**Background**

A warehouse operator keeps its goods on about a thousand free-standing shelves and wants them brought to the pickers. It needs a mobile robot that drives under a shelf, lifts it and carries it away. The operator runs the fleet and pays for its repairs. Printed codes on the floor and under the middle of each shelf give position.

**Goals**

- Carry 500 kg, its centre up to 1 m above the floor and 50 mm off the middle.
- Raise the shelf's feet at least 25 mm off the floor within 3 s.
- Travel laden at 1.4 m/s or more, and stop from top speed within 1.5 m, even if power fails.
- Cross floor joints with steps of up to 5 mm.
- Work eight hours on a charge, at 48 V.
- One person can free a dead robot from under a shelf and push it away with its load.
- Battery and tyres are changed on site with hand tools.

**Constraints**

- Shelves measure 0.85 by 1.1 m. Their undersides are flat and 310 mm high. The legs stand 720 mm apart one way and 960 mm the other, inside to inside.
- Shelves stand and travel in cells 1.2 m square. A carried shelf must stay inside its cell when the robot changes direction.
- The docks push in a plug head 80 by 50 mm, centred 85 mm above the floor, up to 25 mm off to the side.
- Mass at most 180 kg, for the mezzanine's hoist.
- ISO 3691-4, with personnel protection to PL d.
- Dry indoor floors.
- 1,500 robots a year. It is a mid-priced product: cost matters, but downtime costs the operator more.
- The maker is a machine builder with cutting, forming, welding, machining, coating and assembly in house, and regular suppliers of castings, mouldings, rubber, electronics and drives.

**Design reasoning**

**What the shelf and its cell dictate**

Under a shelf I have 310 mm of height and 720 mm between the legs. I make the robot 650 mm wide and 280 mm high when lowered, so 30 mm stays free above it and 35 mm at each side.

A shelf of 0.85 by 1.1 m has a diagonal of 1.39 m, so it cannot turn with the robot in a 1.2 m cell. A robot that never turns could run on mecanum wheels, but their rollers wear and dislike joints. I choose two drive wheels, and a deck that turns against the body. The body's corners sweep 1,064 mm. The legs' inner corners lie on a circle of √(720² + 960²) = 1,200 mm, so the robot can turn between them.

The pieces add up to about 163 kg, against a nominal 150 kg. I calculate with 663 kg laden, or 6.5 kN.

**Keeping weight on the driven tyres**

Drive wheels on springs are the simple answer. But springs cannot press harder than the empty robot weighs, 1.6 kN, and the casters need some of that. At 80% the tyres get 1.3 kN and grip with 0.77 kN at a friction of 0.6. That falls just short of the brakes' 0.8 kN and leaves nothing for steps.

Instead, each drive wheel shares a rocker with the rear caster of its side, so the load itself presses the tyre down. The pivot is 200 mm behind the axle and 160 mm ahead of the caster's swivel. With caster trail counted, the tyres carry 29% of the laden weight forwards and 26% backwards, 1.9 and 1.7 kN. The rocker swings 3 degrees each way, 10 mm at the wheel, between rubber buffers. It is 10 mm S355 plate on a hardened 20 mm pin in bronze bushes.

The price is that the pivots become the rear tipping line. With the load 50 mm aft, it alone holds 500 × 9.81 × 0.15 = 736 N m about them. Braking backwards at 1.2 m/s² asks 500 × 1.2 × 0.93 = 558 N m.

**Driving and stopping**

A ramp of 0.5 m/s² takes 332 N, and rolling at 1.5% about 98 N. That is 21 N m at each 200 mm wheel. A 500 W servo motor with a 20:1 right-angle reducer gives 28 N m rated and 85 peak; the reducer bears 100. At 3,000 rpm the robot does 1.57 m/s.

Each motor has a 2 N m spring brake: 2 × 20 / 0.1 = 400 N per tyre, or 1.2 m/s² laden. The path is 1.57² / 2.41 = 1.02 m, and each brake absorbs 0.41 kJ of the 1 kJ it is rated for.

**Lifting 60 mm and staying there**

Payload, frame and deck weigh about 5.25 kN. Four ball screws joined by a chain would lift them, but they hang on the brake at every height and strike a stop if they overrun. I use a crank with a 30 mm throw. Half a turn gives 60 mm, and both ends are dead centres, where the load puts no torque on the motor.

The crank pulls a rod to the rear lever shaft, and two tie rods make the front shaft follow. Four bell cranks with 70 mm arms raise the frame through links. Crank torque is 5.25 kN × 30 mm × 1.09 for the rod's slant, about 172 N m before friction. A 400 W servo on a 250:1 reducer gives 260 N m and turns half a revolution in 2.5 s. Beside the drive arm, the rear shaft's bearing takes a third of this pull at 117 mm and a tie rod a quarter at 91 mm. That bends the shaft with about 325 N m. In mid-stroke, with the vertical forces, it is about 400 N m, or 64 MPa in 40 mm bar.

Two 30 mm posts guide the frame. The turntable's peak torque of 400 N m, over posts 140 mm apart, pushes each with 2.9 kN, so they run in plain bronze bushes and not on balls.

**Turning the shelf against the body**

The loaded shelf has an inertia of 500 × (0.85² + 1.1²) / 12 = 81 kg m². At 1 rad/s² it needs 81 N m plus friction. A second 400 W servo, a 40:1 reducer and a 26-tooth pinion on a 130-tooth slewing ring make 200:1, 200 N m and 90 degrees a second. No cable crosses the turntable, so it turns endlessly. Two cameras on the lift axis read the codes through holes in base and deck.

The deck is 10 mm aluminium and weighs 6.8 kg. Steel would add 13 kg and take most of the margin to 180 kg.

**Plate, bar and mouldings at 1,500 a year**

The chassis is a 5 mm base plate with sawn ribs and a 15 mm centre plate, all welded. Welding distorts it, so the seats for lever bearings and guide posts carry 2.5 mm of stock and are cut afterwards in one set-up. Levers, links and rockers are laser-cut plate with bored or reamed eyes. Pins are turned, hardened and ground.

The wheel core is sand-cast iron. The tyre is moulded over both rim edges and into 14 key holes, so it does not rely on the bond alone.

The shells are injection-moulded PC-ABS with 4 mm walls and 1 degree of draft. Thermoformed shells would save tool cost, but the charging funnel, button pocket, ledges and bosses would become separate pieces.

**Power, safety and cables**

I buy the motors, reducers, slewing ring, casters, battery, servo driver, scanner and safety controller. The controller alone feeds the two main contactors and the driver's torque-off inputs. Either contactor closes all four brakes when it drops. A slot in the rear face, in reach under a shelf, hides the brake release switch, which also stops the drives from being enabled.

Power cables run along the right side and signals along the left, on strips above the lever bearings. Free loops serve the moving motors.

**Building it and opening it again**

The welded chassis gets its drives, casters, posts and lift drive first, then levers, frame, electrics, slewing ring, wheels, shells and deck. The battery goes in near the end. With the deck at zero it lifts out past the deck's front flat, once the front cover and strap are off.

**Check against the brief**

- Payload 500 kg: to be tested. The sums for drive, lift and tipping hold, but the first chassis must be proof-loaded.
- Fit under the shelf: met, 650 mm wide and 280 mm high.
- Feet raised 25 mm: to be tested. The deck rises to 340 mm, 30 mm nominal, which leaves 5 mm for sag, play and tilt.
- Lift within 3 s: met, 2.5 s plus half of each ramp, so the two ramps may last up to 0.5 s each.
- Shelf stays in its cell: to be tested. The deck holds its heading, and 1.1 m in a 1.2 m cell leaves 50 mm at each end for errors of position and heading, also after an emergency stop in a turn.
- Speed: met, 1.57 m/s against 1.4 m/s.
- Stop within 1.5 m: to be tested. Braking takes 1.02 m. With the load 50 mm forward the tyres may slip at about 0.74 kN, which makes it 1.1 m, or 1.4 m with 0.2 s of reaction.
- Steps of 5 mm: missed from rest. The front casters need 2.55 kN × 0.63 = 1.6 kN, the rear ones 2.1 kN × 0.63 = 1.3 kN, and the tyres grip with 1.1 kN. Stopped against a joint, the robot must back off and take a run: at 0.3 m/s it carries 663 × 0.3² / 2 = 30 J, and raising the front casters takes 3.0 kN × 5 mm = 15 J with the load 50 mm forward. At 0.5 m/s² the run takes 0.3² / (2 × 0.5) = 0.09 m, but the shelf has only 0.05 m to the edge of its cell, so the cell behind must be free. When the drives stall at a joint, the navigation computer must ask the fleet control for that cell, back off 0.1 m once it is free, and run up. Backing off with a shelf has to wait for the rear scanner. Rolling over the steps is to be tested.
- Eight hours: to be tested. The 48 V, 27 Ah pack allows 162 W on average. Controls and wheel brakes take up to 68 W, and rolling laden at top speed 154 W before losses, so the pack must be sized to the operator's duty cycle.
- Dock: to be tested. The funnel, about 139 mm wide at its mouth, catches the head 29 mm off, but from 25 mm off it must steer it 22 mm sideways into the throat. The operator has yet to say whether the dock's head yields that far.
- Mass: to be weighed, about 163 kg of 180 kg. Rear scanner and skirt must fit in the other 17 kg.
- Freeing by one person: missed at a 5 mm step, where the front casters need 1.6 kN from rest; wedges or another aid must be worked out. Elsewhere to be tested. Rolling takes about 98 N, plus the drag of the reducers. With a flat battery, the brakes first need a 48 V service pack on the charging contacts.
- Service with hand tools: met, but a tyre is a long job, because covers, fascia and shells come off first. It must be timed, and side openings for the wheels weighed against the downtime.
- ISO 3691-4 and PL d: missed, as nothing guards the rear of a carried shelf or the gap under the deck. The scanner's longest field, 1.4 m, must also grow: it only equals the stopping path, and a carried shelf reaches 72 mm ahead of the robot. The rest is to be assessed.
- Cost: not costed; pieces, tools and bought units must be priced before release.

Three more points stay open. The scanner looks forward only, so reversing must be slow, behind the rear safety edge. But a carried shelf is 1,100 mm long and the robot 956 mm, so the shelf would strike first: the rear needs a scanner too. A slot like the front one is 38 mm high, but funnel and display leave only 22 mm between them, and both sockets of the safety controller are full. How to rearrange the rear face, and which controller takes a second scanner, has to be worked out. The gap under the deck closes to 3 mm without a skirt. That can crush a hand, so a folding skirt that lets the deck turn must close it; how far the covers must sink to make room for the folds has to be worked out. The model below still lacks rear scanner and skirt, and I do not release it until both are in. The weld on the rear lever shaft should last about 2 million lifts, an estimate still to be tested.

design.py (build123d, millimetres) builds the pieces and their assembly, and ends with product, the parts list, where each made piece names the folder of its shop programs. Its other words: bodies: what moves as one, the first standing still; joins: how the copies of a body hold; joints: a tree, each at 0 in the pose drawn; stops: copies that meet at the end of a range; loops: pins that close a linkage; couples: gears, screws, belts and cables; rolls: how it runs on the floor; order: each copy with the way it comes from, and how far; show: about six seconds of the product at work; along: threaded on before the wire is fixed; carries: the load of its use; yearly: how many are made in a year; spec: the ratings, loads, sizes and flows of such a product; drives: what moves each axis; tools: tool points with their payload; harnesses: wires and cables with their ends, holds and runs, cut to length. Part 1 of 4:

FILE: design.py
"""Shelf-lifting warehouse robot, 500 kg class: two drive wheels that share rockers with the rear casters, two front casters, a crank lift and a turntable. The front is +y."""
import functools
import math

from build123d import *


SIDES = (1, -1)  # right and left, or front and rear
HANDS = ("right", "left")
X, Y, Z = (1, 0, 0), (0, 1, 0), (0, 0, 1)
LEFT, BACK, DOWN = (-1, 0, 0), (0, -1, 0), (0, 0, -1)


def polar(radius, angle):
    return radius * math.cos(math.radians(angle)), radius * math.sin(math.radians(angle))


def bolt_circle(diameter, count, start=0, centre=(0, 0)):
    return [(centre[0] + x, centre[1] + y) for x, y in (polar(diameter / 2, start + 360 * k / count) for k in range(count))]


def corners(x, y, centre=(0, 0)):
    return [(centre[0] + i * x, centre[1] + j * y) for i in SIDES for j in SIDES]


def shifted(points, by):
    return [(x + by[0], y + by[1]) for x, y in points]


# Standard screws and nuts
PITCH = {3: 0.5, 4: 0.7, 5: 0.8, 6: 1, 8: 1.25, 10: 1.5}
CLEAR = {3: 3.4, 4: 4.5, 5: 5.5, 6: 6.6, 8: 9, 10: 11}
CAP_HEAD = {3: (5.5, 2.5), 4: (7, 3), 5: (8.5, 4), 6: (10, 5), 8: (13, 6), 10: (16, 8)}  # ISO 4762: head, key
BUTTON_HEAD = {4: (7.6, 2.5), 5: (9.5, 3), 8: (14, 5)}  # ISO 7380: head, key
SUNK_HEAD = 2.24  # ISO 10642: head over thread

# Body
BODY_W, BODY_L, BODY_H, CORNER_R, SHOULDER_R = 650, 940, 264, 110, 32
SHELL_Z, WALL, DRAFT, SEAM = 42, 4, 1, 0.5
COVER_INSET, LEDGE_INSET, COVER_T = 38, 60, 2
LEDGE_Z = BODY_H - COVER_T
LEDGE_X, BOSS_Z = 276, 255
PILLAR_AT, PILLAR_AF = [(280, 150), (272, 380)], 14
PILLARS = [p for at in PILLAR_AT for p in corners(*at)]
COVER_SCREWS = [(s * LEDGE_X, y) for s in SIDES for y in (135, 235, 335)]  # outside the deck
REAR_COVER_SCREWS = COVER_SCREWS + [(s * 230, 419) for s in SIDES]
LIGHT_L, LIGHT_H, LIGHT_Z = 380, 20, 247
LENS_Y, LENS_T, LIGHT_SCREW_X = 442, 2, 200
BUMPER_T, BUMPER_Z, BUMPER_H, BUMPER_NOSE = 12, 20, 21, 8
BUMPER_LEAD_X, BUMPER_END, STRIP_T = -110, 128, 7

# Rear face; x as in the product
DISPLAY_AT, DISPLAY_W, DISPLAY_H = (-153, 170), 96, 55
DISPLAY_SCREWS, PANEL_BOSS = corners(40, 36), 12
SONAR_AT, SONAR_D = (0, 186), 12
REAR_STOP_AT, STOP_POCKET, POCKET_DEPTH = (114, 149), (56, 50), 18
SWITCH_AT = (117, 83)
REAR_SLOT_AT, REAR_SLOT = (SWITCH_AT[0], 66), (26, 4)
RELEASE_SCREWS, RELEASE_L = [(s * 19, 0) for s in SIDES], 22  # the brake release switch behind that slot
FUNNEL_Z, FUNNEL, THROAT, THROAT_Y = 85, (140, 70), (86, 56), 425
LINER_DEPTH, LINER_T, LINER_SCREW_X = 30, 3, 58
CONTACTS, POWER_HEAD, PILOT_HEAD = [(22, 0), (-22, 0), (0, -14)], (18, 8), (12, 5)  # plus, minus and the pilot, which parts first

# Front face
FASCIA_Y, BAND_Z, SLOT_Z = 400, 102, (105, 143)
PANEL, PANEL_Z, PANEL_DEPTH, BUTTON_X, STOP_POCKET_D = (432, 64), 201, 2, 124, 56
SCANNER_GAP, SCANNER_Z = 76, 147
FRONT_SONAR_AT, FRONT_SONAR = (0, 76), (30, 26)
STOP_D, RESET_D = 22, 16  # panel holes to IEC 60947-5-1
RESET_SEAT_D, RESET_SEAT_DEPTH = 30, 1.5
FASCIA_SCREWS = [(x, 124) for x in (-240, -80, 80, 240)]
SCANNER_SCREWS = [(s * 20, SCANNER_Z + 12) for s in SIDES]

# Chassis
BASE_W, BASE_L, BASE_R, BASE_Z, BASE_T = 626, 922, 98, 21, 5
FLOOR = BASE_Z + BASE_T
RIB_X, LONG_RIB, RIB, FRONT_RIB_Y = 128, (25, 760, 22), (30, 15), 135
BAY = 2 * RIB_X - LONG_RIB[0]
RIB_TOP, LONG_RIB_TOP = FLOOR + RIB[1], FLOOR + LONG_RIB[2]
SEAT_STOCK, SKIM, FACING_R = 2.5, 0.5, 25  # the seats of the chassis, and those under the lift frame, are faced so deep after welding
RIB_CLAMP_Y, PLATE_CLAMPS = (-300, -60, 200), [(0, s * 58) for s in SIDES]  # holes by which the welded chassis is bolted to its milling fixture
DOWEL_D, DOWEL_HOLE, DOWEL_L = 6, 6.05, 16
RAIL_T, RAIL_H = 3, 21  # the rails reach up behind the shells' rims, and take a knock on them
RAIL_SECTION = [(BASE_W / 2, BUMPER_END), (BASE_W / 2, BASE_L / 2), (-BASE_W / 2, BASE_L / 2), (-BASE_W / 2, BUMPER_END)]
WHEEL_GAP, WHEEL_BAR_T, WHEEL_BAR_SCREW = (130, 176), 10, (301, 118)
CASTER_X, CASTER_Y, REAR_CASTER_Y, CASTER_H, CASTER_D, TRAIL = 200, 330, -360, 90, 65, 20
CASTERS = [(s * CASTER_X, y) for s in SIDES for y in (CASTER_Y, REAR_CASTER_Y)]
CASTER_SCREWS, UNIT_SCREWS = corners(35, 35), corners(42, 16)
HEAVY_T, HEAVY_R, CASTER_BEND = 8, 8, 12  # thickness of the caster brackets, and bend radii
CASTER_SECTION = [(-66, FLOOR - CASTER_H), (-66, 0), (66, 0), (66, FLOOR - CASTER_H)]
POCKET_TOP = CASTER_H + HEAVY_T
SHELF_AT, SHELF_Z, SHELF_T = (CASTER_X, -330), 116, 6  # the bracket that holds the servo driver over the right rear caster
SHELF_SECTION = [(-98, FLOOR - SHELF_Z), (-98, 0), (32, 0)]
CAMERA_HOLE = 70
SHEET_T, PLATE_T, STIFF_T = 2, 3, 4  # brackets, each bent at a radius of its thickness

# Wheel drives
WHEEL_X, WHEEL_D, WHEEL_W, CORE_D, HUB_W, HUB_BORE = 280, 200, 50, 184, 14, 31.5
AXLE_Z = WHEEL_D / 2
WHEEL_SCREWS, WHEEL_WINDOWS = bolt_circle(50, 8), bolt_circle(120, 7)
TYRE_LIP, TYRE_KEY, TYRE_KEYS = (2.5, 5), (8, 4), 14  # the tyre reaches so deep and wide over both edges of the rim, and into holes so wide and deep
# The pivots are the rear tipping line. They hold 1250 N m: with 500 kg centred 1 m up the front casters stay down to 2.63 m/s2, and to 2.1 with it 50 mm aft. The driver ramps at 0.5 m/s2, laden,
PIVOT_Y, PIVOT_Z, SWING, MOTOR_TILT = -200, 70, 3, 15
ROCKER_X, ROCKER_T, PILOT_D, PILOT_CIRCLE = 241, 10, 80, 100
REDUCER_SIZE, REDUCER_REACH = 90, 100
PIVOT_X, BOSS_D, BOSS_L, PIVOT_BUSH_L, PIVOT_LUG_R, PIVOT_RIB_W = 228, 34, 54, 20, 18, 50
BUSH_FLANGE, END_PLAY = 2, 0.3
LUG_GAP = BOSS_L + 2 * (BUSH_FLANGE + END_PLAY)
PIVOT_GRIP = LUG_GAP + 2 * ROCKER_T
PIVOT_HEAD, PIVOT_GROOVE, PIVOT_PIN_L = (27, 3), PIVOT_GRIP + 0.6, PIVOT_GRIP + 5
PAD_HALF, PAD_LAP, PIVOT_RIB_END = 47, 60, 270  # the caster pad: round the caster, and along the rocker's tail
ROCKER_END = REAR_CASTER_Y + PAD_HALF
STOP_ARM, STOP_RIB, STOP_RIB_END, BUFFER_D, BUFFER_T = 70, (30, 10), 259, 25, 4
STOP_Y, BUFFER_X, BUFFER_Z = [PIVOT_Y + s * STOP_ARM for s in SIDES], ROCKER_X + ROCKER_T / 2, FLOOR + STOP_RIB[1]
SWING_COS, SWING_SIN = polar(1, SWING)
SOLE_Z = PIVOT_Z - (PIVOT_Z - BUFFER_Z - BUFFER_T) * SWING_COS + (STOP_ARM + BUFFER_D / 2) * SWING_SIN  # the rocker's lower edge meets a buffer at each end of the swing
HOUSING_X, HOUSING_HALF, HOUSING_H, HOUSING_T, HOUSING_SEAM = (248, 316), 110, 192, 1.5, 0.3
HOUSING_FOOT_X, HOUSING_FOOT_L, HOUSING_SCREW, HOUSING_HOLE = (262, 286), 20, (274, 121), 5
ROCKER_WAY_X, BAR_WAY_H = ROCKER_X + ROCKER_T + 2, WHEEL_BAR_T + 1  # the housing is cut back so far for the rocker and the wheel bar

# Servo motors: flange, length, pilot, bolt circle, shaft
WHEEL_SERVO, SMALL_SERVO, SERVO_FLANGE = (80, 140, 70, 90, 19), (60, 119, 50, 70, 14), 8

# Lift, drawn raised
STROKE, ARM, LINK_Y, LINK_L, ROD_L, LEVER_Z = 60, 70, 140, 130, 100, 95
THROW = STROKE / 2
REACH = math.sqrt(ARM**2 - THROW**2)
LEVER_Y = [s * LINK_Y - REACH for s in SIDES]
CRANK_Y, CRANK_Z = LEVER_Y[1] - ROD_L, LEVER_Z + REACH
LEVER_X, LEVER_T, EYE_R, SHAFT_D, LEVER_SEAT, JOURNAL_D = 80, 12, 20, 40, 30, 25
PIN_D, PIN_L, PIN_COLLAR, PIN_GROOVE, BUSH_D, BUSH_L, BALL_JOINT_D = 20, 23, (24, 2), (19, 18.6, 1.3), 24, 16, 35  # groove to DIN 471
DRIVE_T = 20
PIN_MIDDLE = 10.3  # of the bush, from the lever's face
PRESS, PLAY = 0.04, 0.04
PILLOW_T, PILLOW_L, PILLOW_FOOT, PILLOW_TOP, PILLOW_SCREW, PILLOW_DOWEL, PILLOW_BORE = 20, 84, 18, 25, 33, 17, 30
PILLOW_Z, PILLOW_SEAT = LONG_RIB_TOP - SEAT_STOCK, PILLOW_L + 4
SHAFT_SHOULDER, SHAFT_END = RIB_X - PILLOW_T / 2 - 2.5, RIB_X + PILLOW_T / 2
CRANK_X, CRANK_T, CRANK_HUB, CRANK_BORE, CRANK_RECESS = 11, 20, 42, 25, (14, 9)
CRANK_SCREWS = bolt_circle(63, 8, 180)[1:]  # the pin stands in the place of the eighth
LIFT_PILOT, LIFT_FLANGE, LIFT_SCREWS = 90, 80, bolt_circle(108, 4, 45)
UPRIGHT_X, UPRIGHT_T, UPRIGHT_W, UPRIGHT_TOP = -31, 12, 130, 60
FOOT_T, GUSSET_T, GUSSET_Y = 10, 8, 59
FOOT_TOP = RIB_TOP + FOOT_T
FOOT_SCREW_X, FOOT_SCREW_Y, FOOT_DOWEL_X = (-62, 0, 32), 44, -46
SENSOR_X, SENSOR_D, SENSOR_L, SENSOR_GAP = 51, 12, 55, 3
SENSOR_SECTION = [(0, CRANK_Z - FOOT_TOP + 16), (0, 0), (24, 0)]
SENSOR_SCREWS = [(15, s * 10) for s in SIDES]
GUIDE_X, GUIDE_D, GUIDE_TOP, GUIDE_PLAY = 70, 30, 263, 0.1
GUIDES, GUIDE_BEARING = [(s * GUIDE_X, 0) for s in SIDES], (45, 123, 58)  # across, long, flange
GUIDE_SCREWS = bolt_circle(60, 4, 45)  # the flange of an LMK30L; plain bushes, as the turntable's reaction would overload balls
POST_FOOT, POST_FLANGE, POST_SPIGOT, POST_DEPTH, POST_SCREWS = (48, 54), (79, 14), (32, 5), 50, bolt_circle(64, 4, 45)
POST_FOOT_Z = RIB_TOP - SEAT_STOCK
POST_Z = POST_FOOT_Z + POST_FOOT[1] - POST_DEPTH

# Turntable
FRAME_Z, FRAME_T, FRAME_R, LOBE_R = 281, 10, 192, 45
FRAME_PLATE, RING_SEAT, TURN_SEAT = 12, 262, 84  # the plate as rolled; under the slewing ring and the reducer's screws it is faced to FRAME_T after welding
FRAME_TOP, FRAME_CLAMPS = FRAME_Z + FRAME_T, bolt_circle(300, 4, 45)
LUG_Z = LEVER_Z + THROW + LINK_L
MODULE, RING_TEETH, PINION_TEETH, BACKLASH, GEAR_Z, GEAR_W = 2.5, 130, 26, 0.1, 8, 21
PINION_Y = MODULE * (RING_TEETH + PINION_TEETH) / 2
PINION_BORE, PINION_KEY, PINION_RECESS, PINION_HUB = 22, (6, 13.8), (32, 6), (40, 6)  # keyway to DIN 6885
RING_D, RING_H, RING_STEP = 312, 36, 6
RING_SCREWS, RING_DOWELS, DECK_SCREWS = bolt_circle(224, 8, 22.5), bolt_circle(224, 2), bolt_circle(288, 8, 22.5)
TURN_PILOT, TURN_CIRCLE, TURN_REDUCER_L, LIFT_REDUCER_L = 60, 70, 68, 135
GUARD_T, GUARD_GAP, GUARD_SPAN, GREASE_HOLE = 1.5, 3, (-24, 41.5), 8  # the rolled band hangs clear of the frame, from a lid that stands on four feet
GUARD_SCREWS, GUARD_FOOT_H, COVER_GAP = bolt_circle(358, 4, 45), GUARD_SPAN[1] - FRAME_PLATE - GUARD_T, GUARD_GAP + 7
GUARD_FOOT_SECTION = [(-7, 0), (9, 0), (9, GUARD_FOOT_H), (21, GUARD_FOOT_H)]
DECK_D, DECK_HOLE, DECK_T, PAD_T = 600, 80, 10, 3
DECK_FLATS = 490  # with the deck at zero, the battery lifts out past the front flat
DECK_Z, EYE_THREADS = FRAME_TOP + RING_H, bolt_circle(184, 4, 45)  # for M10 eye bolts to DIN 580, to hoist the robot; their tips stand in the slewing ring's bore
DECK_TOP = DECK_Z + DECK_T
ZERO_ANGLE, ZERO_HEAD = 22.5, (16, 1.5)
ZERO_AT = polar(178, ZERO_ANGLE)

# Electrics
BATTERY, BATTERY_Y = (280, 140, 190), 320
BATTERY_Z = LONG_RIB_TOP + SHEET_T
BATTERY_TRAY_SECTION = [(-72.5, 25), (-72.5, 0), (72.5, 0), (72.5, 25)]
TRAY_TOP = POCKET_TOP + PLATE_T
STRAP_PAD = (250, 20, 3)
STRAP_X, STRAP_H = BATTERY[0] / 2 + 1, BATTERY_Z + BATTERY[2] + STRAP_PAD[2] - TRAY_TOP
STRAP_SECTION = [(-168, 0), (-STRAP_X, 0), (-STRAP_X, STRAP_H), (STRAP_X, STRAP_H), (STRAP_X, 0), (168, 0)]
STRAP_SCREW = (CASTER_X - UNIT_SCREWS[0][0], CASTER_Y + UNIT_SCREWS[0][1])
BOARD_T, STANDOFF_D, STANDOFF_H, CLINCH_D = 1.6, 4.2, 14, 5.4
BOARD_Z = POCKET_TOP + STANDOFF_H
POWER_BOARD, POWER_BOARD_AT, POWER_BOARD_SCREWS = (120, 180), (235, 275), corners(55, 85) + [(s * 55, 0) for s in SIDES]
FUSE_PEG = (-45, -46.5)
CONTROL_BOARD, CONTROL_BOARD_AT, CONTROL_BOARD_SCREWS = (120, 100), (-235, 319), corners(55, 45)
LIGHT_BOARD = (412, LIGHT_H)
COMPUTER, COMPUTER_AT, COMPUTER_SCREWS = (96, 70, 36), (-245, 215), corners(40, 41)
DRIVER, SPEAKER_AT, SPEAKER_SCREWS = (116, 150, 40), (-119, -423), [(s * 42, 0) for s in SIDES]
SAFETY, SAFETY_AT, SAFETY_SCREWS = (96, 70, 40), (-198, 118), corners(40, 41)
CAMERA_Y, CAMERA_Z = -38, 136
CAMERA_SECTION = [(-28, 0), (0, 0), (0, 140)]
CAMERA_SCREWS, CAMERA_FOOT_SCREWS = [(s * 14, 24) for s in SIDES], [(s * 14, CAMERA_Y - 20) for s in SIDES]
SOCKET_Y = -THROAT_Y + 1 + LINER_T
SOCKET_SECTION = [(0, 102), (0, 0), (30, 0)]
SOCKET_FOOT_SCREWS = [(s * LINER_SCREW_X, SOCKET_Y + 21) for s in SIDES]
WAY_Z, WAY_TIES = LEVER_Z + PILLOW_TOP, (-225, -120, -15, 105)
BRIDGE_Y, BRIDGE_Z, BRIDGE_SCREWS = CRANK_Y - 50, CRANK_Z + UPRIGHT_TOP, (-15, -45)
BRIDGE_TIES, BRIDGE_ROW = (-130, -50, 35, 120), 22
STAY_SECTION, STAY_X, STAY_Y, STAY_SCREW = [(-24, 0), (0, 0), (0, 78), (20, 78)], -30, -352, 15

DRIVE_AMPS = 36  # both wheels and the turntable at their rated power take 34 A
CONTROL_AMPS, COMPUTER_AMPS, BRAKE_AMPS, WHEEL_BRAKE_AMPS = 1.2, 0.75, 1.5, 0.46  # at 24 V; a wheel's brake takes 11 W, each of the other two 7 W
LIGHT_SOCKET_X = 178
PLUGS = {"XT90": (21.4, 10.4, 10), "MR60": (19.4, 8.4, 8), **{f"Micro-Fit 2x{k}": (3 * k + 1.3, 7.3, 6) for k in (2, 3, 5, 6, 9)}, "Nano-Fit 2x3": (8.9, 6.9, 6), "RJ45": (14, 13.4, 13),
         **{f"JST XH {k}": (2.5 * k + 2.6, 6, 5) for k in (2, 4, 5)}, **{f"JST PH {k}": (2 * k + 2, 4.7, 4.5) for k in (3, 8)},
         **{f"JST PA {k}": (2 * k + 2.3, 5.6, 4.5) for k in (4, 6)}}  # the room that each takes in its socket
BUMPER_SOCKET, SPEAKER_SOCKET, COMPUTER_SOCKET = (BUMPER_LEAD_X, BASE_L / 2 - 8, BUMPER_Z + 15), (20, -8, 20), (32, 22)
SCANNER_SOCKET, SCANNER_LEAD, CAMERA_LEAD = (12, 10, 35), (-10, 8, 35), (0, 28, 14)
WHEEL_SOCKET, FIELD_SOCKET = (0, WHEEL_SERVO[0] / 2 + 8, 30 - WHEEL_SERVO[1]), (-28, 18, SAFETY[2])

# The nets of the control board's sockets, from pin 1. The safety controller's two test pulses run through the front and then the rear button, and back to it.
LINK_PINS = ["+24V", "GND", "+24V_PC", "GND", "+24V_BRAKE", "BRAKE", "STOP_A", "STOP_B", "K1", "K2", "K3", "K4", "ON", "MIRROR", "V_BAT", "V_DOCK", "V_DRIVE", "V_PILOT", None, None]
CAN_PINS = ["GND", "CANH", "CANL"]
COMPUTER_PINS, BATTERY_PINS, BUS_PINS = ["+24V_PC", *CAN_PINS], [None, *CAN_PINS], ["+24V", *CAN_PINS, "STOP_A", "STOP_B"]
DRIVER_PINS = BUS_PINS + ["BRAKE", "GND", "UP", "DOWN"]
WHEEL_UNITS = {hand: ["+24V", "GND", f"{hand.upper()}_A", f"{hand.upper()}_B", "WHEEL_BRAKE", "GND"] for hand in HANDS}
FIELDS = [f"FIELD_{k}" for k in range(1, 5)]
FIELD_PINS = FIELDS + ["UP", "DOWN", "RIGHT_A", "RIGHT_B", "LEFT_A", "LEFT_B", "ARMED", "WHEEL_BRAKE"]
SAFETY_PINS = BUS_PINS + ["TEST_A", "TEST_B", "BACK_A", "BACK_B", "EDGE_F1", "EDGE_F2", "EDGE_R1", "EDGE_R2", "OSSD_A", "OSSD_B", "RESET", "MIRROR"]
FRONT_UNITS = {"stop": ["TEST_A", "LOOP_A", "TEST_B", "LOOP_B"], "reset": ["+24V", "RESET"], "light": ["+24V", "LIGHT_F"], "bumper": ["EDGE_F1", "EDGE_F2"],
               "scanner": ["+24V", "GND", "OSSD_A", "OSSD_B", *FIELDS], "sonar": ["+24V", "GND", "SONAR_F"]}
REAR_UNITS = {"stop": ["LOOP_A", "BACK_A", "LOOP_B", "BACK_B"], "switch": ["ON", "GND"], "light": ["+24V", "LIGHT_R"], "bumper": ["EDGE_R1", "EDGE_R2"], "sonar": ["+24V", "GND", "SONAR_R"],
              "display": ["+5V", "GND", "TX", "RX"], "speaker": ["SPK_P", "SPK_N"], "release": ["BRAKE", "WHEEL_BRAKE", "+24V_BRAKE", "+24V", "ARMED"]}
FRONT_PINS, REAR_PINS, WHEEL_PINS = (sum(units.values(), []) + [None] * spare for units, spare in ((FRONT_UNITS, 1), (REAR_UNITS, 0), (WHEEL_UNITS, 2)))  # spare pins give each socket a size of its own


# ---------------------------------------------------------------- features that many pieces share


def across(x, y, z):
    """A place whose z lies along +X and whose y points up."""
    return Plane((x, y, z), x_dir=Y, z_dir=X).location


def upright(x, y, z):
    """A place whose z lies along -Y and whose y points up."""
    return Plane((x, y, z), x_dir=X, z_dir=BACK).location


def spots(place, points, z=0, flip=False):
    """Places at points of a plane; flipped for what comes from below."""
    return [place * Pos(x, y, z) * Rot(180 * flip, 0, 0) for x, y in points]


def rod(diameter, z0, z1, points=((0, 0),), plane=Plane.XY, mode=Mode.ADD, taper=0):
    """Round bosses from z0 to z1, on the part being built."""
    with BuildSketch(plane.offset(z0)) as section:
        with Locations(*points):
            Circle(diameter / 2)
    extrude(section.sketch, amount=z1 - z0, taper=taper, mode=mode)


def drill(diameter, z0, z1, points=((0, 0),), plane=Plane.XY):
    rod(diameter, z0, z1, points, plane, Mode.SUBTRACT)


def block(width, height, z0, z1, points=((0, 0),), radius=0, plane=Plane.XY, mode=Mode.ADD, taper=0):
    """Rectangular pads from z0 to z1, on the part being built."""
    with BuildSketch(plane.offset(z0)) as section:
        with Locations(*points):
            RectangleRounded(width, height, radius) if radius else Rectangle(width, height)
    extrude(section.sketch, amount=z1 - z0, taper=taper, mode=mode)


def window(width, height, z0, z1, points=((0, 0),), radius=0, plane=Plane.XY, taper=0):
    block(width, height, z0, z1, points, radius, plane, Mode.SUBTRACT, taper)


def tap_blind(size, depth, plane, points=((0, 0),)):
    """Tapped holes into the face that the plane lies on, drilled three pitches deeper."""
    drill(size, -depth, 0, points, plane)
    drill(size - PITCH[size], -depth - 3 * PITCH[size], 0, points, plane)


def dowel_holes(top, points):
    """Each takes half of a dowel, and ends in the drill's point."""
    floor, tip = top - DOWEL_L / 2, 0.3 * DOWEL_D
    drill(DOWEL_D, floor, top, points)
    with Locations(*[(x, y, floor - tip / 2) for x, y in points]):
        Cone(0, DOWEL_D / 2, tip, mode=Mode.SUBTRACT)


def countersink(size, plane, points):
    with Locations(*spots(plane.location, points)):
        CounterSinkHole(CLEAR[size] / 2, SUNK_HEAD * size / 2, depth=10, counter_sink_angle=90)


def turned(profile, mode=Mode.ADD):
    """A revolve of (radius, z) points about Z, on the part being built."""
    with BuildSketch(Plane.XZ) as section:
        Polygon(*profile, align=None)
    revolve(section.sketch, Axis.Z, mode=mode)


def seat(diameter, z0, z1, points=((0, 0),), lead=0.5):
    """Through bores with a lead-in chamfer at z1."""
    drill(diameter, z0, z1, points)
    with Locations(*[(x, y, z1 - lead / 2) for x, y in points]):
        Cone(diameter / 2, diameter / 2 + lead, lead, mode=Mode.SUBTRACT)


def rounded(points, radii):
    """A polygon with a radius at each corner."""
    with BuildSketch() as outline:
        turning = sum(a[0] * b[1] - b[0] * a[1] for a, b in zip(points, points[1:] + points[:1]))
        Polygon(*(points if turning > 0 else points[::-1]), align=None)
        for point, radius in zip(points, radii):
            if radius:
                fillet(outline.vertices().sort_by_distance((*point, 0))[0], radius)
    return outline.sketch


def folded(points, thickness, radius, z0, z1, plane=Plane.XY):
    """Bent sheet from z0 to z1: one face follows the points, and the metal lies to their left."""
    ways = [(Vector(b) - Vector(a)).normalized() for a, b in zip(points, points[1:])]
    other, near, far = [], [], []
    for point, a, b in zip(points, ways[:1] + ways, ways + ways[-1:]):
        mitre = Vector(-a.Y - b.Y, a.X + b.X) * (thickness / (1 + a.dot(b)))
        other.append((point[0] + mitre.X, point[1] + mitre.Y))
        turn = a.cross(b).Z
        near.append(0 if a is b else radius + thickness * (turn > 0))
        far.append(0 if a is b else radius + thickness * (turn < 0))
    extrude(plane.offset(z0) * rounded(points + other[::-1], near + far[::-1]), amount=z1 - z0, dir=plane.z_dir)


def lever_outline(hub, eye, ends):
    """A hub at the origin and an eye at each end, joined by their tangents."""
    with BuildSketch() as outline:
        Circle(hub)
        for x, y in ends:
            way, spread = math.degrees(math.atan2(y, x)), math.degrees(math.acos((hub - eye) / math.hypot(x, y)))
            (ax, ay), (bx, by) = polar(eye, way - spread), polar(eye, way + spread)
            Polygon(polar(hub, way - spread), (x + ax, y + ay), (x + bx, y + by), polar(hub, way + spread), align=None)
            with Locations((x, y)):
                Circle(eye)
    return outline.sketch


def gear_outline(teeth):
    """Involute teeth at 20 degrees, one of them on +X."""
    pitch, pressure = MODULE * teeth / 2, math.radians(20)
    base, root, tip = pitch * math.cos(pressure), pitch - 1.25 * MODULE, pitch + MODULE

    def half(radius):
        roll = math.acos(min(base / radius, 1))
        return math.degrees((math.pi * MODULE / 2 - BACKLASH) / (2 * pitch) + math.tan(pressure) - pressure - math.tan(roll) + roll)

    edges, foot = [], max(base, root)
    for k in range(teeth):
        middle, step = 360 * k / teeth, 360 / teeth
        for s in SIDES:
            edges.append(Edge.make_three_point_arc(*(polar(r, middle + s * half(r)) for r in (foot, pitch, tip))))
            if foot > root:
                edges.append(Edge.make_line(polar(root, middle + s * half(root)), polar(foot, middle + s * half(foot))))
        edges.append(Edge.make_three_point_arc(*(polar(tip, middle + s * half(tip)) for s in (-1, 0, 1))))
        edges.append(Edge.make_three_point_arc(*(polar(root, middle + a) for a in (half(root), step / 2, step - half(root)))))
    return Face(Wire(edges))


def socket(plug, mouth, points=((0, 0),), plane=Plane.XY):
    length, width, depth = PLUGS[plug]
    window(length, width, mouth - depth, mouth, points, plane=plane)
    block(length / 2, width / 5, mouth - depth, mouth - 1, points, plane=plane)  # contacts


def tie_slots(points, thickness, along_x):
    """Two slots at each point, which leave a bridge for a cable tie."""
    for s in SIDES:
        slots = [(x, y + s * 7) if along_x else (x + s * 7, y) for x, y in points]
        window(*((8, 4) if along_x else (4, 8)), 0, thickness, slots, 1.5)


# ---------------------------------------------------------------- skin; each half is built with its end toward +y

END = Plane(origin=(0, 0, 0), x_dir=LEFT, z_dir=Y)  # x to the right and y up for one who faces the end


def face_y(z):
    return BODY_L / 2 - (z - SHELL_Z) * math.tan(math.radians(DRAFT))


def end_face(x, z):
    """The leaning outer face of an end."""
    return Plane((-x, face_y(z), z), x_dir=LEFT, z_dir=(0, *polar(1, DRAFT)))


def plan(inset, z):
    with BuildSketch(Plane.XY.offset(z)) as outline:
        RectangleRounded(BODY_W - 2 * inset, BODY_L - 2 * inset, CORNER_R - inset)
    return outline.sketch


@functools.cache
def skin(inset=0):
    """The body's outer shape, or the room that lies so far inside it."""
    with BuildPart() as body:
        extrude(plan(inset, SHELL_Z), amount=BODY_H - SHELL_Z - inset, taper=DRAFT)
        fillet(body.edges().group_by(Axis.Z)[-1], SHOULDER_R - inset)
    return body.part


def flare(at, sections, mode=Mode.SUBTRACT):
    """A drafted opening or pad in an end, through (y, width, height, corner radius); a circle has no height."""
    outlines = []
    for y, width, *rest in sections:
        with BuildSketch(END.offset(y)) as outline:
            with Locations(at):
                RectangleRounded(width, *rest) if rest else Circle(width / 2)
        outlines.append(outline.sketch)
    return loft(outlines, ruled=True, mode=mode)


def light_sections(grow):
    return [(LENS_Y, LIGHT_L + 2 * grow, LIGHT_H + 2 * grow, 7 + grow), (BODY_L / 2, LIGHT_L - 2 + 2 * grow, LIGHT_H - 2 + 2 * grow, 6 + grow)]


def funnel_sections(grow):
    return [(THROAT_Y, THROAT[0] + 2 * grow, THROAT[1] + 2 * grow, 4 + grow), (BODY_L / 2, FUNNEL[0] + 2 * grow, FUNNEL[1] + 2 * grow, 4 + grow)]


def pocket_sections(z, size, grow):
    """The pocket that guards a stop button, square or round."""
    shape = lambda less: [v + 2 * grow - less for v in size] + [8 + grow - less / 2] * (len(size) - 1)
    return [(face_y(z) - POCKET_DEPTH - grow, *shape(3)), (BODY_L / 2, *shape(0))]


LIGHT_SCREWS = [(s * LIGHT_SCREW_X, LIGHT_Z) for s in SIDES]


def light_bosses():
    for at in LIGHT_SCREWS:
        flare(at, [(LENS_Y + LENS_T, 6), (BODY_L / 2, 7.6)], Mode.ADD)


def light_window():
    flare((0, LIGHT_Z), light_sections(0.3))
    drill(2.3, LENS_Y, LENS_Y + 16, LIGHT_SCREWS, END)


def shell_half(cover_screws):
    """Walls and shoulder, with the ledge that carries the top cover."""
    with BuildPart() as ledge:
        extrude(plan(26, LEDGE_Z - 2.7), amount=2.5)
        loft([plan(25, LEDGE_Z - 2.8), plan(65, LEDGE_Z - 1.9)], ruled=True, mode=Mode.SUBTRACT)
    fixings = [(s * x, y) for s in SIDES for x, y in PILLAR_AT]
    with BuildPart() as shell:
        add(skin())
        add(skin(WALL), mode=Mode.SUBTRACT)
        add(ledge.part)
        extrude(plan(COVER_INSET, LEDGE_Z), amount=5, mode=Mode.SUBTRACT)
        extrude(plan(LEDGE_INSET, BOSS_Z), amount=15, mode=Mode.SUBTRACT)
        split(bisect_by=END.offset(SEAM / 2))
        for points, diameter in ((cover_screws, 10), (fixings, 13)):
            with Locations(*[(x, y, BOSS_Z + 3) for x, y in points]):
                Cone(diameter / 2, diameter / 2 + 0.2, 6)
        drill(5, BOSS_Z, LEDGE_Z, cover_screws)
        countersink(5, Plane.XY.offset(LEDGE_Z), fixings)
    return shell.part


def make_rear_shell():
    units = [(end_face(*DISPLAY_AT), DISPLAY_SCREWS), (end_face(*REAR_SLOT_AT), RELEASE_SCREWS)]
    with BuildPart() as inside:
        flare((0, FUNNEL_Z), funnel_sections(3), Mode.ADD)
        flare(REAR_STOP_AT, pocket_sections(REAR_STOP_AT[1], STOP_POCKET, 3), Mode.ADD)
        light_bosses()
        for face, points in units:
            with Locations(*spots(face.location, points, -PANEL_BOSS / 2)):
                Cone(3, 3.4, PANEL_BOSS)
        add(skin(WALL / 2), mode=Mode.INTERSECT)
    with BuildPart() as shell:
        add(shell_half(REAR_COVER_SCREWS))
        add(inside.part)
        flare((0, FUNNEL_Z), funnel_sections(0))
        flare(REAR_STOP_AT, pocket_sections(REAR_STOP_AT[1], STOP_POCKET, 0))
        flare(DISPLAY_AT, [(460, DISPLAY_W + 1.4, DISPLAY_H + 1.4, 3.4), (BODY_L / 2, DISPLAY_W + 0.6, DISPLAY_H + 0.6, 3)])
        light_window()
        for face, points in units:
            drill(2.3, -PANEL_BOSS, -3, points, face)
        drill(STOP_D + 0.4, THROAT_Y, BODY_L / 2, [REAR_STOP_AT, SWITCH_AT], END)
        drill(SONAR_D + 0.4, THROAT_Y, BODY_L / 2, [SONAR_AT], END)
        flare(REAR_SLOT_AT, [(464, *REAR_SLOT, 1.5), (BODY_L / 2, REAR_SLOT[0] + 0.4, REAR_SLOT[1] + 0.4, 1.7)])
    return shell.part


def make_front_shell():
    with BuildPart() as shell:
        add(shell_half(COVER_SCREWS))
        window(BODY_W, 200, FASCIA_Y - SEAM, BODY_L / 2, [(0, BAND_Z + 100 - SEAM)], plane=END)
        drill(SONAR_D + 0.4, THROAT_Y, BODY_L / 2, [FRONT_SONAR_AT], END)
    return shell.part


def scanner_slot(rise=0, back=FASCIA_Y + 3, floor=SLOT_Z[0]):
    """The slot across the fascia; its roof climbs 4 degrees toward the front."""
    roof = lambda y: SLOT_Z[1] + rise - (BODY_L / 2 - y) * math.tan(math.radians(4))
    with BuildPart() as slot:
        with BuildSketch(Plane.YZ):
            Polygon((back, floor), (480, floor), (480, roof(480)), (back, roof(back)), align=None)
        extrude(amount=BODY_W / 2, both=True)
    return slot.part


def scanner_notch():
    with BuildPart() as notch:
        with BuildSketch(Plane.XY.offset(SLOT_Z[0] + 2)):
            with Locations((0, FASCIA_Y + 27)):
                Trapezoid(SCANNER_GAP, 56, 88)
        extrude(amount=45)
    return notch.part


def panel_sections(grow):
    """The long oval panel round the front buttons."""
    return [(face_y(PANEL_Z) - PANEL_DEPTH - grow, PANEL[0] + 2 * grow, PANEL[1] + 2 * grow, PANEL[1] / 2 - 1 + grow),
            (BODY_L / 2, PANEL[0] + 2 + 2 * grow, PANEL[1] + 2 + 2 * grow, PANEL[1] / 2 + grow)]


def make_fascia():
    stop, reset = (-BUTTON_X, PANEL_Z), (BUTTON_X, PANEL_Z)
    with BuildPart() as room:
        add(skin(WALL))
        split(bisect_by=END.offset(FASCIA_Y - 20))
        add(scanner_slot(3, FASCIA_Y - 30, 0), mode=Mode.SUBTRACT)
    with BuildPart() as inside:
        flare(stop, pocket_sections(PANEL_Z, [STOP_POCKET_D], 3), Mode.ADD)
        flare((0, PANEL_Z), panel_sections(WALL), Mode.ADD)
        light_bosses()
        add(skin(WALL / 2), mode=Mode.INTERSECT)
    with BuildPart() as fascia:
        add(skin())
        split(bisect_by=END.offset(FASCIA_Y))
        split(bisect_by=Plane.XY.offset(BAND_Z))
        add(room.part, mode=Mode.SUBTRACT)
        add(scanner_slot(), mode=Mode.SUBTRACT)
        add(inside.part)
        block(470, 8, BODY_H - WALL, LEDGE_Z, [(0, FASCIA_Y - 4)])  # lip under the top cover
        flare((0, PANEL_Z), panel_sections(0))
        flare(stop, pocket_sections(PANEL_Z, [STOP_POCKET_D], 0))
        flare(reset, [(face_y(PANEL_Z) - PANEL_DEPTH - RESET_SEAT_DEPTH, RESET_SEAT_D), (BODY_L / 2, RESET_SEAT_D + 2)])
        light_window()
        drill(STOP_D + 0.4, THROAT_Y, BODY_L / 2, [stop], END)
        drill(RESET_D + 0.4, THROAT_Y, BODY_L / 2, [reset], END)
        drill(5, FASCIA_Y, FASCIA_Y + 3, FASCIA_SCREWS, END)
        add(scanner_notch(), mode=Mode.SUBTRACT)
    return fascia.part


def top_cover(screws, end):
    with BuildPart() as cover:
        with BuildSketch():
            add(plan(COVER_INSET + SEAM, 0))
            with Locations((0, (end + SEAM / 2) / 2)):
                Rectangle(BODY_W, end - SEAM / 2, mode=Mode.INTERSECT)
            Circle(FRAME_R + COVER_GAP, mode=Mode.SUBTRACT)
        extrude(amount=COVER_T)
        drill(5.5, 0, COVER_T, screws)
    return cover.part


def make_rear_top_cover():
    return top_cover(REAR_COVER_SCREWS, BODY_L / 2)


def make_front_top_cover():
    with BuildPart() as cover:
        add(top_cover(COVER_SCREWS, FASCIA_Y - SEAM))
        extrude(frame_outline(COVER_GAP), amount=COVER_T, mode=Mode.SUBTRACT)
    return cover.part


def make_light_lens():
    with BuildPart() as room:
        flare((0, LIGHT_Z), light_sections(-LENS_T), Mode.ADD)
        add(skin(LENS_T), mode=Mode.INTERSECT)
    with BuildPart() as lens:
        flare((0, LIGHT_Z), light_sections(0), Mode.ADD)
        add(skin(), mode=Mode.INTERSECT)
        block(LIGHT_BOARD[0], LIGHT_H + 1, LENS_Y, LENS_Y + LENS_T, [(0, LIGHT_Z)], 3, END)
        add(room.part, mode=Mode.SUBTRACT)
        window(5, 3.4, LENS_Y, LENS_Y + LENS_T, LIGHT_SCREWS, 1.6, END)
    return lens.part


def make_bumper():
    """Pressure-sensitive rubber edge round one end, with its socket."""
    with BuildPart() as bumper:
        with BuildSketch():
            RectangleRounded(BASE_W + 2 * BUMPER_T, BASE_L + 2 * BUMPER_T, BASE_R + BUMPER_T)
        extrude(amount=BUMPER_H)
        fillet(bumper.edges().filter_by(Plane.XY), 5)
        with BuildPart() as nose:
            block(LIGHT_L, 2 * BUMPER_NOSE, 0, BUMPER_H, [(0, BODY_L / 2)])
            fillet(nose.edges(), 5)
        window(BASE_W, BASE_L, 0, BUMPER_H, radius=BASE_R)
        split(bisect_by=END.offset(BUMPER_END))
        x, y, z = BUMPER_SOCKET
        block(12, 10, -BASE_L / 2, -y, [(x, z - BUMPER_Z)], 2, Plane.XZ)
        socket("JST XH 2", -y, [(x, z - BUMPER_Z)], Plane.XZ)
    return bumper.part


def make_side_strip():
    """Plain rubber that carries the bumper's line on past a drive wheel, and comes off with the wheel bar."""
    with BuildPart() as strip:
        extrude(Plane.XZ * rounded([(-STRIP_T, 0), (0, 0), (0, BUMPER_H), (-STRIP_T, BUMPER_H)], [0, 5, 5, 0]), amount=BUMPER_END - SEAM, both=True)
    return strip.part


def make_charging_liner():
    """The cup behind the funnel; its mouth is at z = 0."""
    with BuildPart() as liner:
        block(THROAT[0] + 2 * LINER_T, THROAT[1] + 2 * LINER_T, 0, LINER_DEPTH, radius=4 + LINER_T, taper=2)
        block(2 * LINER_SCREW_X + 14, THROAT[1] + 12, 0, LINER_T, radius=6)
        window(*THROAT, 0, LINER_DEPTH - LINER_T, radius=4, taper=2)
        drill(CLEAR[4], 0, LINER_T, [(s * LINER_SCREW_X, 0) for s in SIDES])
        drill(6.2, 0, LINER_DEPTH, CONTACTS)
    return liner.part


STUD_L = 17


def contact(diameter, height):
    r = diameter / 2
    with BuildPart() as stud:
        turned([(0, -height), (r - 1, -height), (r, 1 - height), (r, 0), (2.25, 0), (2.25, 2), (3, 2), (3, STUD_L - 0.7), (2.3, STUD_L), (0, STUD_L)])
    return stud.part


def make_charging_contact():
    return contact(*POWER_HEAD)


def make_pilot_contact():
    return contact(*PILOT_HEAD)


def frame_outline(grow=0):
    return lever_outline(FRAME_R + grow, LOBE_R + grow, [(0, PINION_Y)])


# ---------------------------------------------------------------- chassis

RIB_CLAMPS = [(s * RIB_X, y) for s in SIDES for y in RIB_CLAMP_Y]
PILLOW_SCREWS, PILLOW_DOWELS = ([(s * RIB_X, y + k * reach) for y in LEVER_Y for s in SIDES for k in SIDES] for reach in (PILLOW_SCREW, PILLOW_DOWEL))
FOOT_SCREWS = [(x, CRANK_Y + s * FOOT_SCREW_Y) for x in FOOT_SCREW_X for s in SIDES]
POST_FOOT_SCREWS = [p for at in GUIDES for p in shifted(POST_SCREWS, at)]


def make_base_plate():
    with BuildPart() as plate:
        block(BASE_W, BASE_L, 0, BASE_T, radius=BASE_R)
        window(*WHEEL_GAP, 0, BASE_T, [(s * BASE_W / 2, 0) for s in SIDES], 10)
        window(190, 110, 0, BASE_T, [(0, BATTERY_Y)], 20)
        drill(122, 0, BASE_T, CASTERS[::2])
        window(122, 130, 0, BASE_T, CASTERS[1::2], 60)
        drill(CAMERA_HOLE + 10, 0, BASE_T)
        drill(12, 0, BASE_T, RIB_CLAMPS + PLATE_CLAMPS + PILLOW_SCREWS + FOOT_SCREWS + POST_FOOT_SCREWS)  # for the fixture's bolts, and run-outs for drills and taps
        window(8, 36, 0, BASE_T, shifted([(x, 0) for x in range(-21, 22, 14)], SPEAKER_AT), 3)
        countersink(6, Plane((0, 0, 0), x_dir=LEFT, z_dir=DOWN), PILLARS)
        drill(4, 0, BASE_T, SOCKET_FOOT_SCREWS + shifted(SAFETY_SCREWS, SAFETY_AT) + corners(*HOUSING_SCREW))
        drill(5, 0, BASE_T, corners(*WHEEL_BAR_SCREW) + shifted(SPEAKER_SCREWS, SPEAKER_AT))
    return plate.part


def make_long_rib():
    top = LONG_RIB[2]
    with BuildPart() as rib:
        block(*LONG_RIB[:2], 0, top)
        window(LONG_RIB[0], PILLOW_SEAT, top - SEAT_STOCK, top, [(0, y) for y in LEVER_Y])
        drill(8, 0, top, [(0, y) for x, y in PILLOW_SCREWS if x > 0])
        dowel_holes(top - SEAT_STOCK, [(0, y) for x, y in PILLOW_DOWELS if x > 0])
        drill(CLEAR[8], 0, top, [(0, y) for y in RIB_CLAMP_Y])
        tap_blind(4, 9, Plane.XY.offset(top), [(0, STAY_Y)])
    return rib.part


def make_cross_rib():
    with BuildPart() as rib:
        block(BAY, RIB[0], 0, RIB[1])
        tap_blind(4, 9, Plane.XY.offset(RIB[1]), [(s * STAY_X, 0) for s in SIDES])
    return rib.part


def make_drive_rib():
    with BuildPart() as rib:
        block(BAY, RIB[0], 0, RIB[1])
        drill(10, 0, RIB[1], [(x, 0) for x in FOOT_SCREW_X])
        dowel_holes(RIB[1], [(FOOT_DOWEL_X, 0)])
    return rib.part


def outrigger(width, height, end):
    """A rib from the long rib outward, on the part being built; x is the product's."""
    inner = RIB_X + LONG_RIB[0] / 2
    block(end - inner, width, 0, height, [((inner + end) / 2, 0)])


def make_pivot_rib():
    with BuildPart() as rib:
        outrigger(PIVOT_RIB_W, RIB[1], PIVOT_RIB_END)
    return rib.part


def make_stop_rib():
    with BuildPart() as rib:
        outrigger(*STOP_RIB, STOP_RIB_END)
    return rib.part


def make_pivot_lug():
    high = PIVOT_Z - RIB_TOP
    with BuildPart() as lug:
        rod(2 * PIVOT_LUG_R, 0, ROCKER_T)
        block(2 * PIVOT_LUG_R, high, 0, ROCKER_T, [(0, -high / 2)])
        seat(PIN_D, 0, ROCKER_T)
    return lug.part


POST_FACING = (2 * GUIDE_X + 82, 82, 40)  # long, wide, corner


def make_centre_plate():
    top = RIB[1]
    with BuildPart() as plate:
        block(BAY, 140, 0, top, radius=3)
        window(120, 60, 0, top, corners(95, 78), 15)
        drill(CAMERA_HOLE, 0, top)
        window(*POST_FACING[:2], top - SEAT_STOCK, top, radius=POST_FACING[2])
        drill(POST_SPIGOT[0] - 0.8, 0, top, GUIDES)
        drill(POST_SPIGOT[0], top - 2 * POST_SPIGOT[1], top, GUIDES)
        drill(8, 0, top, POST_FOOT_SCREWS)
        drill(CLEAR[8], 0, top, PLATE_CLAMPS)
        tap_blind(4, 9, Plane.XY.offset(top), CAMERA_FOOT_SCREWS)
    return plate.part


def make_unit_bracket():
    with BuildPart() as bracket:
        folded(SHELF_SECTION, SHELF_T, HEAVY_R, -52, 52)
        drill(48, -SHELF_T, 0, plane=Plane.XZ)
        drill(5, -SHELF_T, 0, [(y, x) for x, y in UNIT_SCREWS], Plane.XZ)
    return bracket.part


def make_wheel_bar():
    """It closes the base round a drive wheel, and comes off to let the wheel out; x is the product's."""
    outer = BODY_W / 2 - STRIP_T
    with BuildPart() as bar:
        block(30, 2 * BUMPER_END - 4, 0, WHEEL_BAR_T, [(outer - 15, 0)], 3)
        window(40, WHEEL_GAP[1] + 12, 0, WHEEL_BAR_T, [(outer - 29, 0)], 6)
        drill(CLEAR[5], 0, WHEEL_BAR_T, corners(*WHEEL_BAR_SCREW)[:2])
    return bar.part


def make_caster_bracket():
    with BuildPart() as bracket:
        folded(CASTER_SECTION, HEAVY_T, CASTER_BEND, -49, 49)
        drill(48, -HEAVY_T, 0, plane=Plane.XZ)
        drill(8, -HEAVY_T, 0, CASTER_SCREWS, Plane.XZ)
        drill(5, -HEAVY_T, 0, [(y, x) for x, y in UNIT_SCREWS], Plane.XZ)
    return bracket.part


def make_bumper_rail():
    with BuildPart() as rail:
        folded(RAIL_SECTION, RAIL_T, BASE_R - RAIL_T, 0, RAIL_H)
        window(16, 12, -BASE_L / 2, RAIL_T - BASE_L / 2, [(BUMPER_LEAD_X, BUMPER_SOCKET[2] - FLOOR)], 2, Plane.XZ)
    return rail.part


BULKHEAD_TIES = [(-130, 192), (-45, 192), (60, 192), (-45, 60), (-110, 220)]


def make_bulkhead():
    half = [(70, FLOOR), (70, 108), (256, 108), (256, 236)]
    with BuildPart() as plate:
        extrude(rounded(half + [(-x, z) for x, z in half[::-1]], [0, 30, 6, 10, 10, 6, 30, 0]), amount=STIFF_T)
        window(130, 110, 0, STIFF_T, [(-213, 200)], 10)
        window(130, 56, 0, STIFF_T, [(165, 175)], 10)
        tie_slots(BULKHEAD_TIES, STIFF_T, True)
        drill(4, 0, STIFF_T, FASCIA_SCREWS)
        drill(CLEAR[3], 0, STIFF_T, SCANNER_SCREWS)
    return plate.part


def make_battery_tray():
    with BuildPart() as tray:
        folded(BATTERY_TRAY_SECTION, SHEET_T, SHEET_T, -RIB_X, RIB_X)
    return tray.part


def make_battery_strap():
    with BuildPart() as strap:
        folded(STRAP_SECTION, SHEET_T, SHEET_T, -12, 12)
        window(8, CLEAR[5], -SHEET_T, 0, [(s * STRAP_SCREW[0], 0) for s in SIDES], 2.5, Plane.XZ)
    return strap.part


def bar_profile(diameter, length):
    r = diameter / 2
    return [(0, 0), (r - 1, 0), (r, 1), (r, length - 1), (r - 1, length), (0, length)]


PILLAR_L = BOSS_Z - FLOOR


def make_pillar():
    with BuildPart() as bar:
        hexagon(PILLAR_AF, 0, PILLAR_L)
        tap_blind(6, 13, -Plane.XY)
        tap_blind(5, 12, Plane.XY.offset(PILLAR_L))
    return bar.part


# ---------------------------------------------------------------- wheel drives

REDUCER_SCREWS = bolt_circle(PILOT_CIRCLE, 4, 45)
ROCKER_SCREWS = bolt_circle(PILOT_CIRCLE, 4, 45 - MOTOR_TILT)

def make_rocker():
    """The drive wheel's axle is its origin; the rear caster's pad lies on its tail."""
    side = [(62, SOLE_Z), (62, 162), (-42, 162), (ROCKER_END + PAD_LAP + 6, CASTER_H), (ROCKER_END, CASTER_H), (ROCKER_END, SOLE_Z)]
    with BuildPart() as plate:
        extrude(rounded(shifted(side, (0, -AXLE_Z)), [28, 40, 60, 20, 0, 8]), amount=ROCKER_T)
        drill(PILOT_D, 0, ROCKER_T)
        drill(BOSS_D + 0.2, 0, ROCKER_T, [(PIVOT_Y, PIVOT_Z - AXLE_Z)])
        drill(CLEAR[8], 0, ROCKER_T, ROCKER_SCREWS)
    return plate.part


def make_caster_pad():
    """x and y are the product's; its middle plane is z = 0, so that it is turned over for the left side."""
    half, inner, outer, back, front = ROCKER_T / 2, CASTER_X - PAD_HALF, ROCKER_X + ROCKER_T + 7, REAR_CASTER_Y - PAD_HALF, ROCKER_END + PAD_LAP
    with BuildPart() as pad:
        extrude(rounded([(inner, back), (outer, back), (outer, front), (ROCKER_X - 11, front), (inner, ROCKER_END)], [8] * 5), amount=half, both=True)
        drill(48, -half, half, CASTERS[1:2])
        drill(8, -half, half, shifted(CASTER_SCREWS, CASTERS[1]))
    return pad.part


BOSS_BAR, BOSS_SHOULDER = 40, ROCKER_X - PIVOT_X


def make_pivot_boss():
    """Its middle is z = 0; the rocker lies against its shoulder."""
    with BuildPart() as boss:
        rod(BOSS_BAR - 2, -BOSS_L / 2, BOSS_SHOULDER)
        rod(BOSS_D, BOSS_SHOULDER, BOSS_L / 2)
        drill(BUSH_D, -BOSS_L / 2, BOSS_L / 2)
        ends = boss.edges().group_by(Axis.Z)
        chamfer(ends[0] + ends[-1], 0.5)
    return boss.part


def make_pivot_pin():
    """The underside of its head is z = 0."""
    r, (head, high), (groove, _, width) = (PIN_D - PLAY) / 2, PIVOT_HEAD, PIN_GROOVE
    with BuildPart() as pin:
        turned([(0, -high), (head / 2, -high), (head / 2, 0), (r, 0), (r, PIVOT_GROOVE), (groove / 2, PIVOT_GROOVE), (groove / 2, PIVOT_GROOVE + width), (r, PIVOT_GROOVE + width),
                (r, PIVOT_PIN_L - 1), (r - 0.8, PIVOT_PIN_L), (0, PIVOT_PIN_L)])
    return pin.part


def make_buffer():
    with BuildPart() as buffer:
        rod(BUFFER_D, 0, BUFFER_T)
    return buffer.part


def wheel_casting(stock=0):
    """Hub, web and rim, with so much stock on the faces that are turned."""
    rim, side, hub = CORE_D / 2, WHEEL_W / 2, HUB_W / 2
    half = [(0, hub + stock), (36 - stock, hub + stock), (39, 4), (rim - 7, 4), (rim - 6 + stock / 21, side + stock), (rim + stock, side + stock)]
    outline = half + [(rim + 1.4 * stock, 0)] * (stock > 0) + [(r, -z) for r, z in half[::-1]]
    with BuildPart() as wheel:
        revolve(Plane.XZ * rounded(outline, [4 * (abs(z) == 4) for r, z in outline]), Axis.Z)
    return wheel.part


KEY_FACES = [Plane((x, y, 0), x_dir=Z, z_dir=(x, y, 0)) for x, y in bolt_circle(CORE_D, TYRE_KEYS)]


def tyre_grip(mode):
    """The two lips and the pegs by which the tyre is keyed to the core, on the part being built."""
    rim, side, (deep, wide), (key, depth) = CORE_D / 2, WHEEL_W / 2, TYRE_LIP, TYRE_KEY
    for s in SIDES:
        turned([(rim - deep, s * (side - wide)), (rim + 1, s * (side - wide)), (rim + 1, s * side), (rim - deep, s * side)][::s], mode)
    for face in KEY_FACES:
        rod(key, -depth, 1, plane=face, mode=mode)


def make_wheel_core():
    with BuildPart() as wheel:
        add(wheel_casting())
        tyre_grip(Mode.SUBTRACT)
        drill(HUB_BORE, -HUB_W, HUB_W)
        drill(CLEAR[6], -HUB_W, HUB_W, WHEEL_SCREWS)
        drill(25, -HUB_W, HUB_W, WHEEL_WINDOWS)
    return wheel.part


def make_tyre():
    r, side = WHEEL_D / 2, WHEEL_W / 2
    with BuildPart() as tyre:
        revolve(Plane.XZ * rounded([(CORE_D / 2, -side), (r - 0.4, -side), (r, 0), (r - 0.4, side), (CORE_D / 2, side)], [0, 4, 0, 4, 0]), Axis.Z)
        tyre_grip(Mode.ADD)
    return tyre.part


def rocker_way(reach):
    """The opening in a wheel housing's cheek in which the rocker swings; it runs out so far to the rear."""
    return rounded([(70, 0), (70, 152), (-45, 152), (-100, 126), (-reach, 126), (-reach, 0)], [0, 45, 20, 5, 0, 0])


def make_right_wheel_housing():
    """Cheek, walls and roof keep what the tyre throws out of the body; the shells close its open side. x and y are the product's."""
    (inner, outer), half, top, t, bend = HOUSING_X, HOUSING_HALF, HOUSING_H, HOUSING_T, 2 * HOUSING_T
    flange, middle = outer - inner - bend, (inner + bend + outer) / 2
    with BuildPart() as housing:
        folded([(outer, half), (inner, half), (inner, -half), (outer, -half)], t, t, bend, top - bend)
        folded([(outer, top), (inner, top), (inner, top / 2)], t, t, bend - half, half - bend, Plane.XZ)
        block(flange, 2 * half, top - t, top, [(middle, 0)])  # the roof laps over the walls
        for s in SIDES:
            block(flange, t, top - bend, top - t - HOUSING_SEAM, [(middle, s * (half - t / 2))])
            folded([(s * (half - t), top / 2), (s * (half - t), 0), (s * (half + HOUSING_FOOT_L), 0)][::s], t, t, *HOUSING_FOOT_X, Plane.YZ)
        extrude(Plane.YZ * rocker_way(half + 1), amount=ROCKER_WAY_X, dir=X, mode=Mode.SUBTRACT)
        window(2 * half, 2 * BAR_WAY_H, HOUSING_FOOT_X[1], outer, plane=Plane.YZ)
        drill(HOUSING_HOLE, 0, t, corners(*HOUSING_SCREW)[:2])
    return housing.part


def make_left_wheel_housing():
    return mirror(make_right_wheel_housing(), Plane.XZ)


# ---------------------------------------------------------------- lift


def shaft_lever(ends, thickness, seat_d):
    with BuildPart() as lever:
        extrude(lever_outline(29, EYE_R, ends), amount=thickness)
        drill(seat_d + 0.2, 0, thickness)
        drill(PIN_D, 0, thickness, ends)
    return lever.part


def make_bell_crank():
    return shaft_lever([(ARM, 0), (0, ARM)], LEVER_T, LEVER_SEAT)


def make_drive_arm():
    return shaft_lever([(0, ARM)], DRIVE_T, SHAFT_D)


SHAFT_HALF = [(SHAFT_D / 2, LEVER_X), (LEVER_SEAT / 2, LEVER_X), (LEVER_SEAT / 2, SHAFT_SHOULDER - 0.5), (LEVER_SEAT / 2 - 0.5, SHAFT_SHOULDER), ((JOURNAL_D - 2 * PLAY) / 2, SHAFT_SHOULDER),
              ((JOURNAL_D - 2 * PLAY) / 2, SHAFT_END - 1), (JOURNAL_D / 2 - 1, SHAFT_END), (0, SHAFT_END)]


def make_lever_shaft():
    with BuildPart() as shaft:
        turned([(r, -z) for r, z in SHAFT_HALF[::-1]] + SHAFT_HALF)
    return shaft.part


def make_pillow_block():
    sole = PILLOW_Z - LEVER_Z
    half = [(PILLOW_L / 2, sole), (PILLOW_L / 2, sole + PILLOW_FOOT), (23, sole + PILLOW_FOOT), (23, PILLOW_TOP)]
    with BuildPart() as pillow:
        extrude(rounded(half + [(-x, y) for x, y in half[::-1]], [0, 2, 3, 8, 8, 3, 2, 0]), amount=PILLOW_T / 2, both=True)
        drill(PILLOW_BORE, -PILLOW_T, PILLOW_T)
        drill(CLEAR[8], 0, -sole, [(s * PILLOW_SCREW, 0) for s in SIDES], Plane.XZ)
        drill(DOWEL_HOLE, -sole - DOWEL_L / 2 - 1, -sole, [(s * PILLOW_DOWEL, 0) for s in SIDES], Plane.XZ)
        drill(4, -PILLOW_TOP, 0, plane=Plane.XZ)
    return pillow.part


def link(length, eye, bore, waist):
    ends = [(0, 0), (length, 0)]
    with BuildPart() as bar:
        with BuildSketch() as outline:
            with Locations(*ends):
                Circle(eye)
            Rectangle(length, waist, align=(Align.MIN, Align.CENTER))
            fillet([v for v in outline.vertices() if abs(abs(v.Y) - waist / 2) < 0.01], 15)
        extrude(amount=LEVER_T / 2, both=True)
        drill(bore, -LEVER_T, LEVER_T, ends)
    return bar.part


def make_lift_link():
    return link(LINK_L, EYE_R, BUSH_D, 22)


def make_tie_rod():
    return link(2 * LINK_Y, EYE_R, BUSH_D, 18)


def make_connecting_rod():
    return link(ROD_L, 26, BALL_JOINT_D - PRESS, 26)


def make_crank():
    """It is screwed to the reducer's output flange; its outer face is z = 0."""
    with BuildPart() as crank:
        extrude(lever_outline(CRANK_HUB, EYE_R, [(-THROW, 0)]), amount=CRANK_T, dir=DOWN)
        drill(CRANK_BORE, -CRANK_T, 0)
        drill(CLEAR[8], -CRANK_T, 0, CRANK_SCREWS)
        drill(CRANK_RECESS[0], -CRANK_RECESS[1], 0, CRANK_SCREWS)
        drill(PIN_D, -CRANK_T, 0, [(-THROW, 0)])
    return crank.part
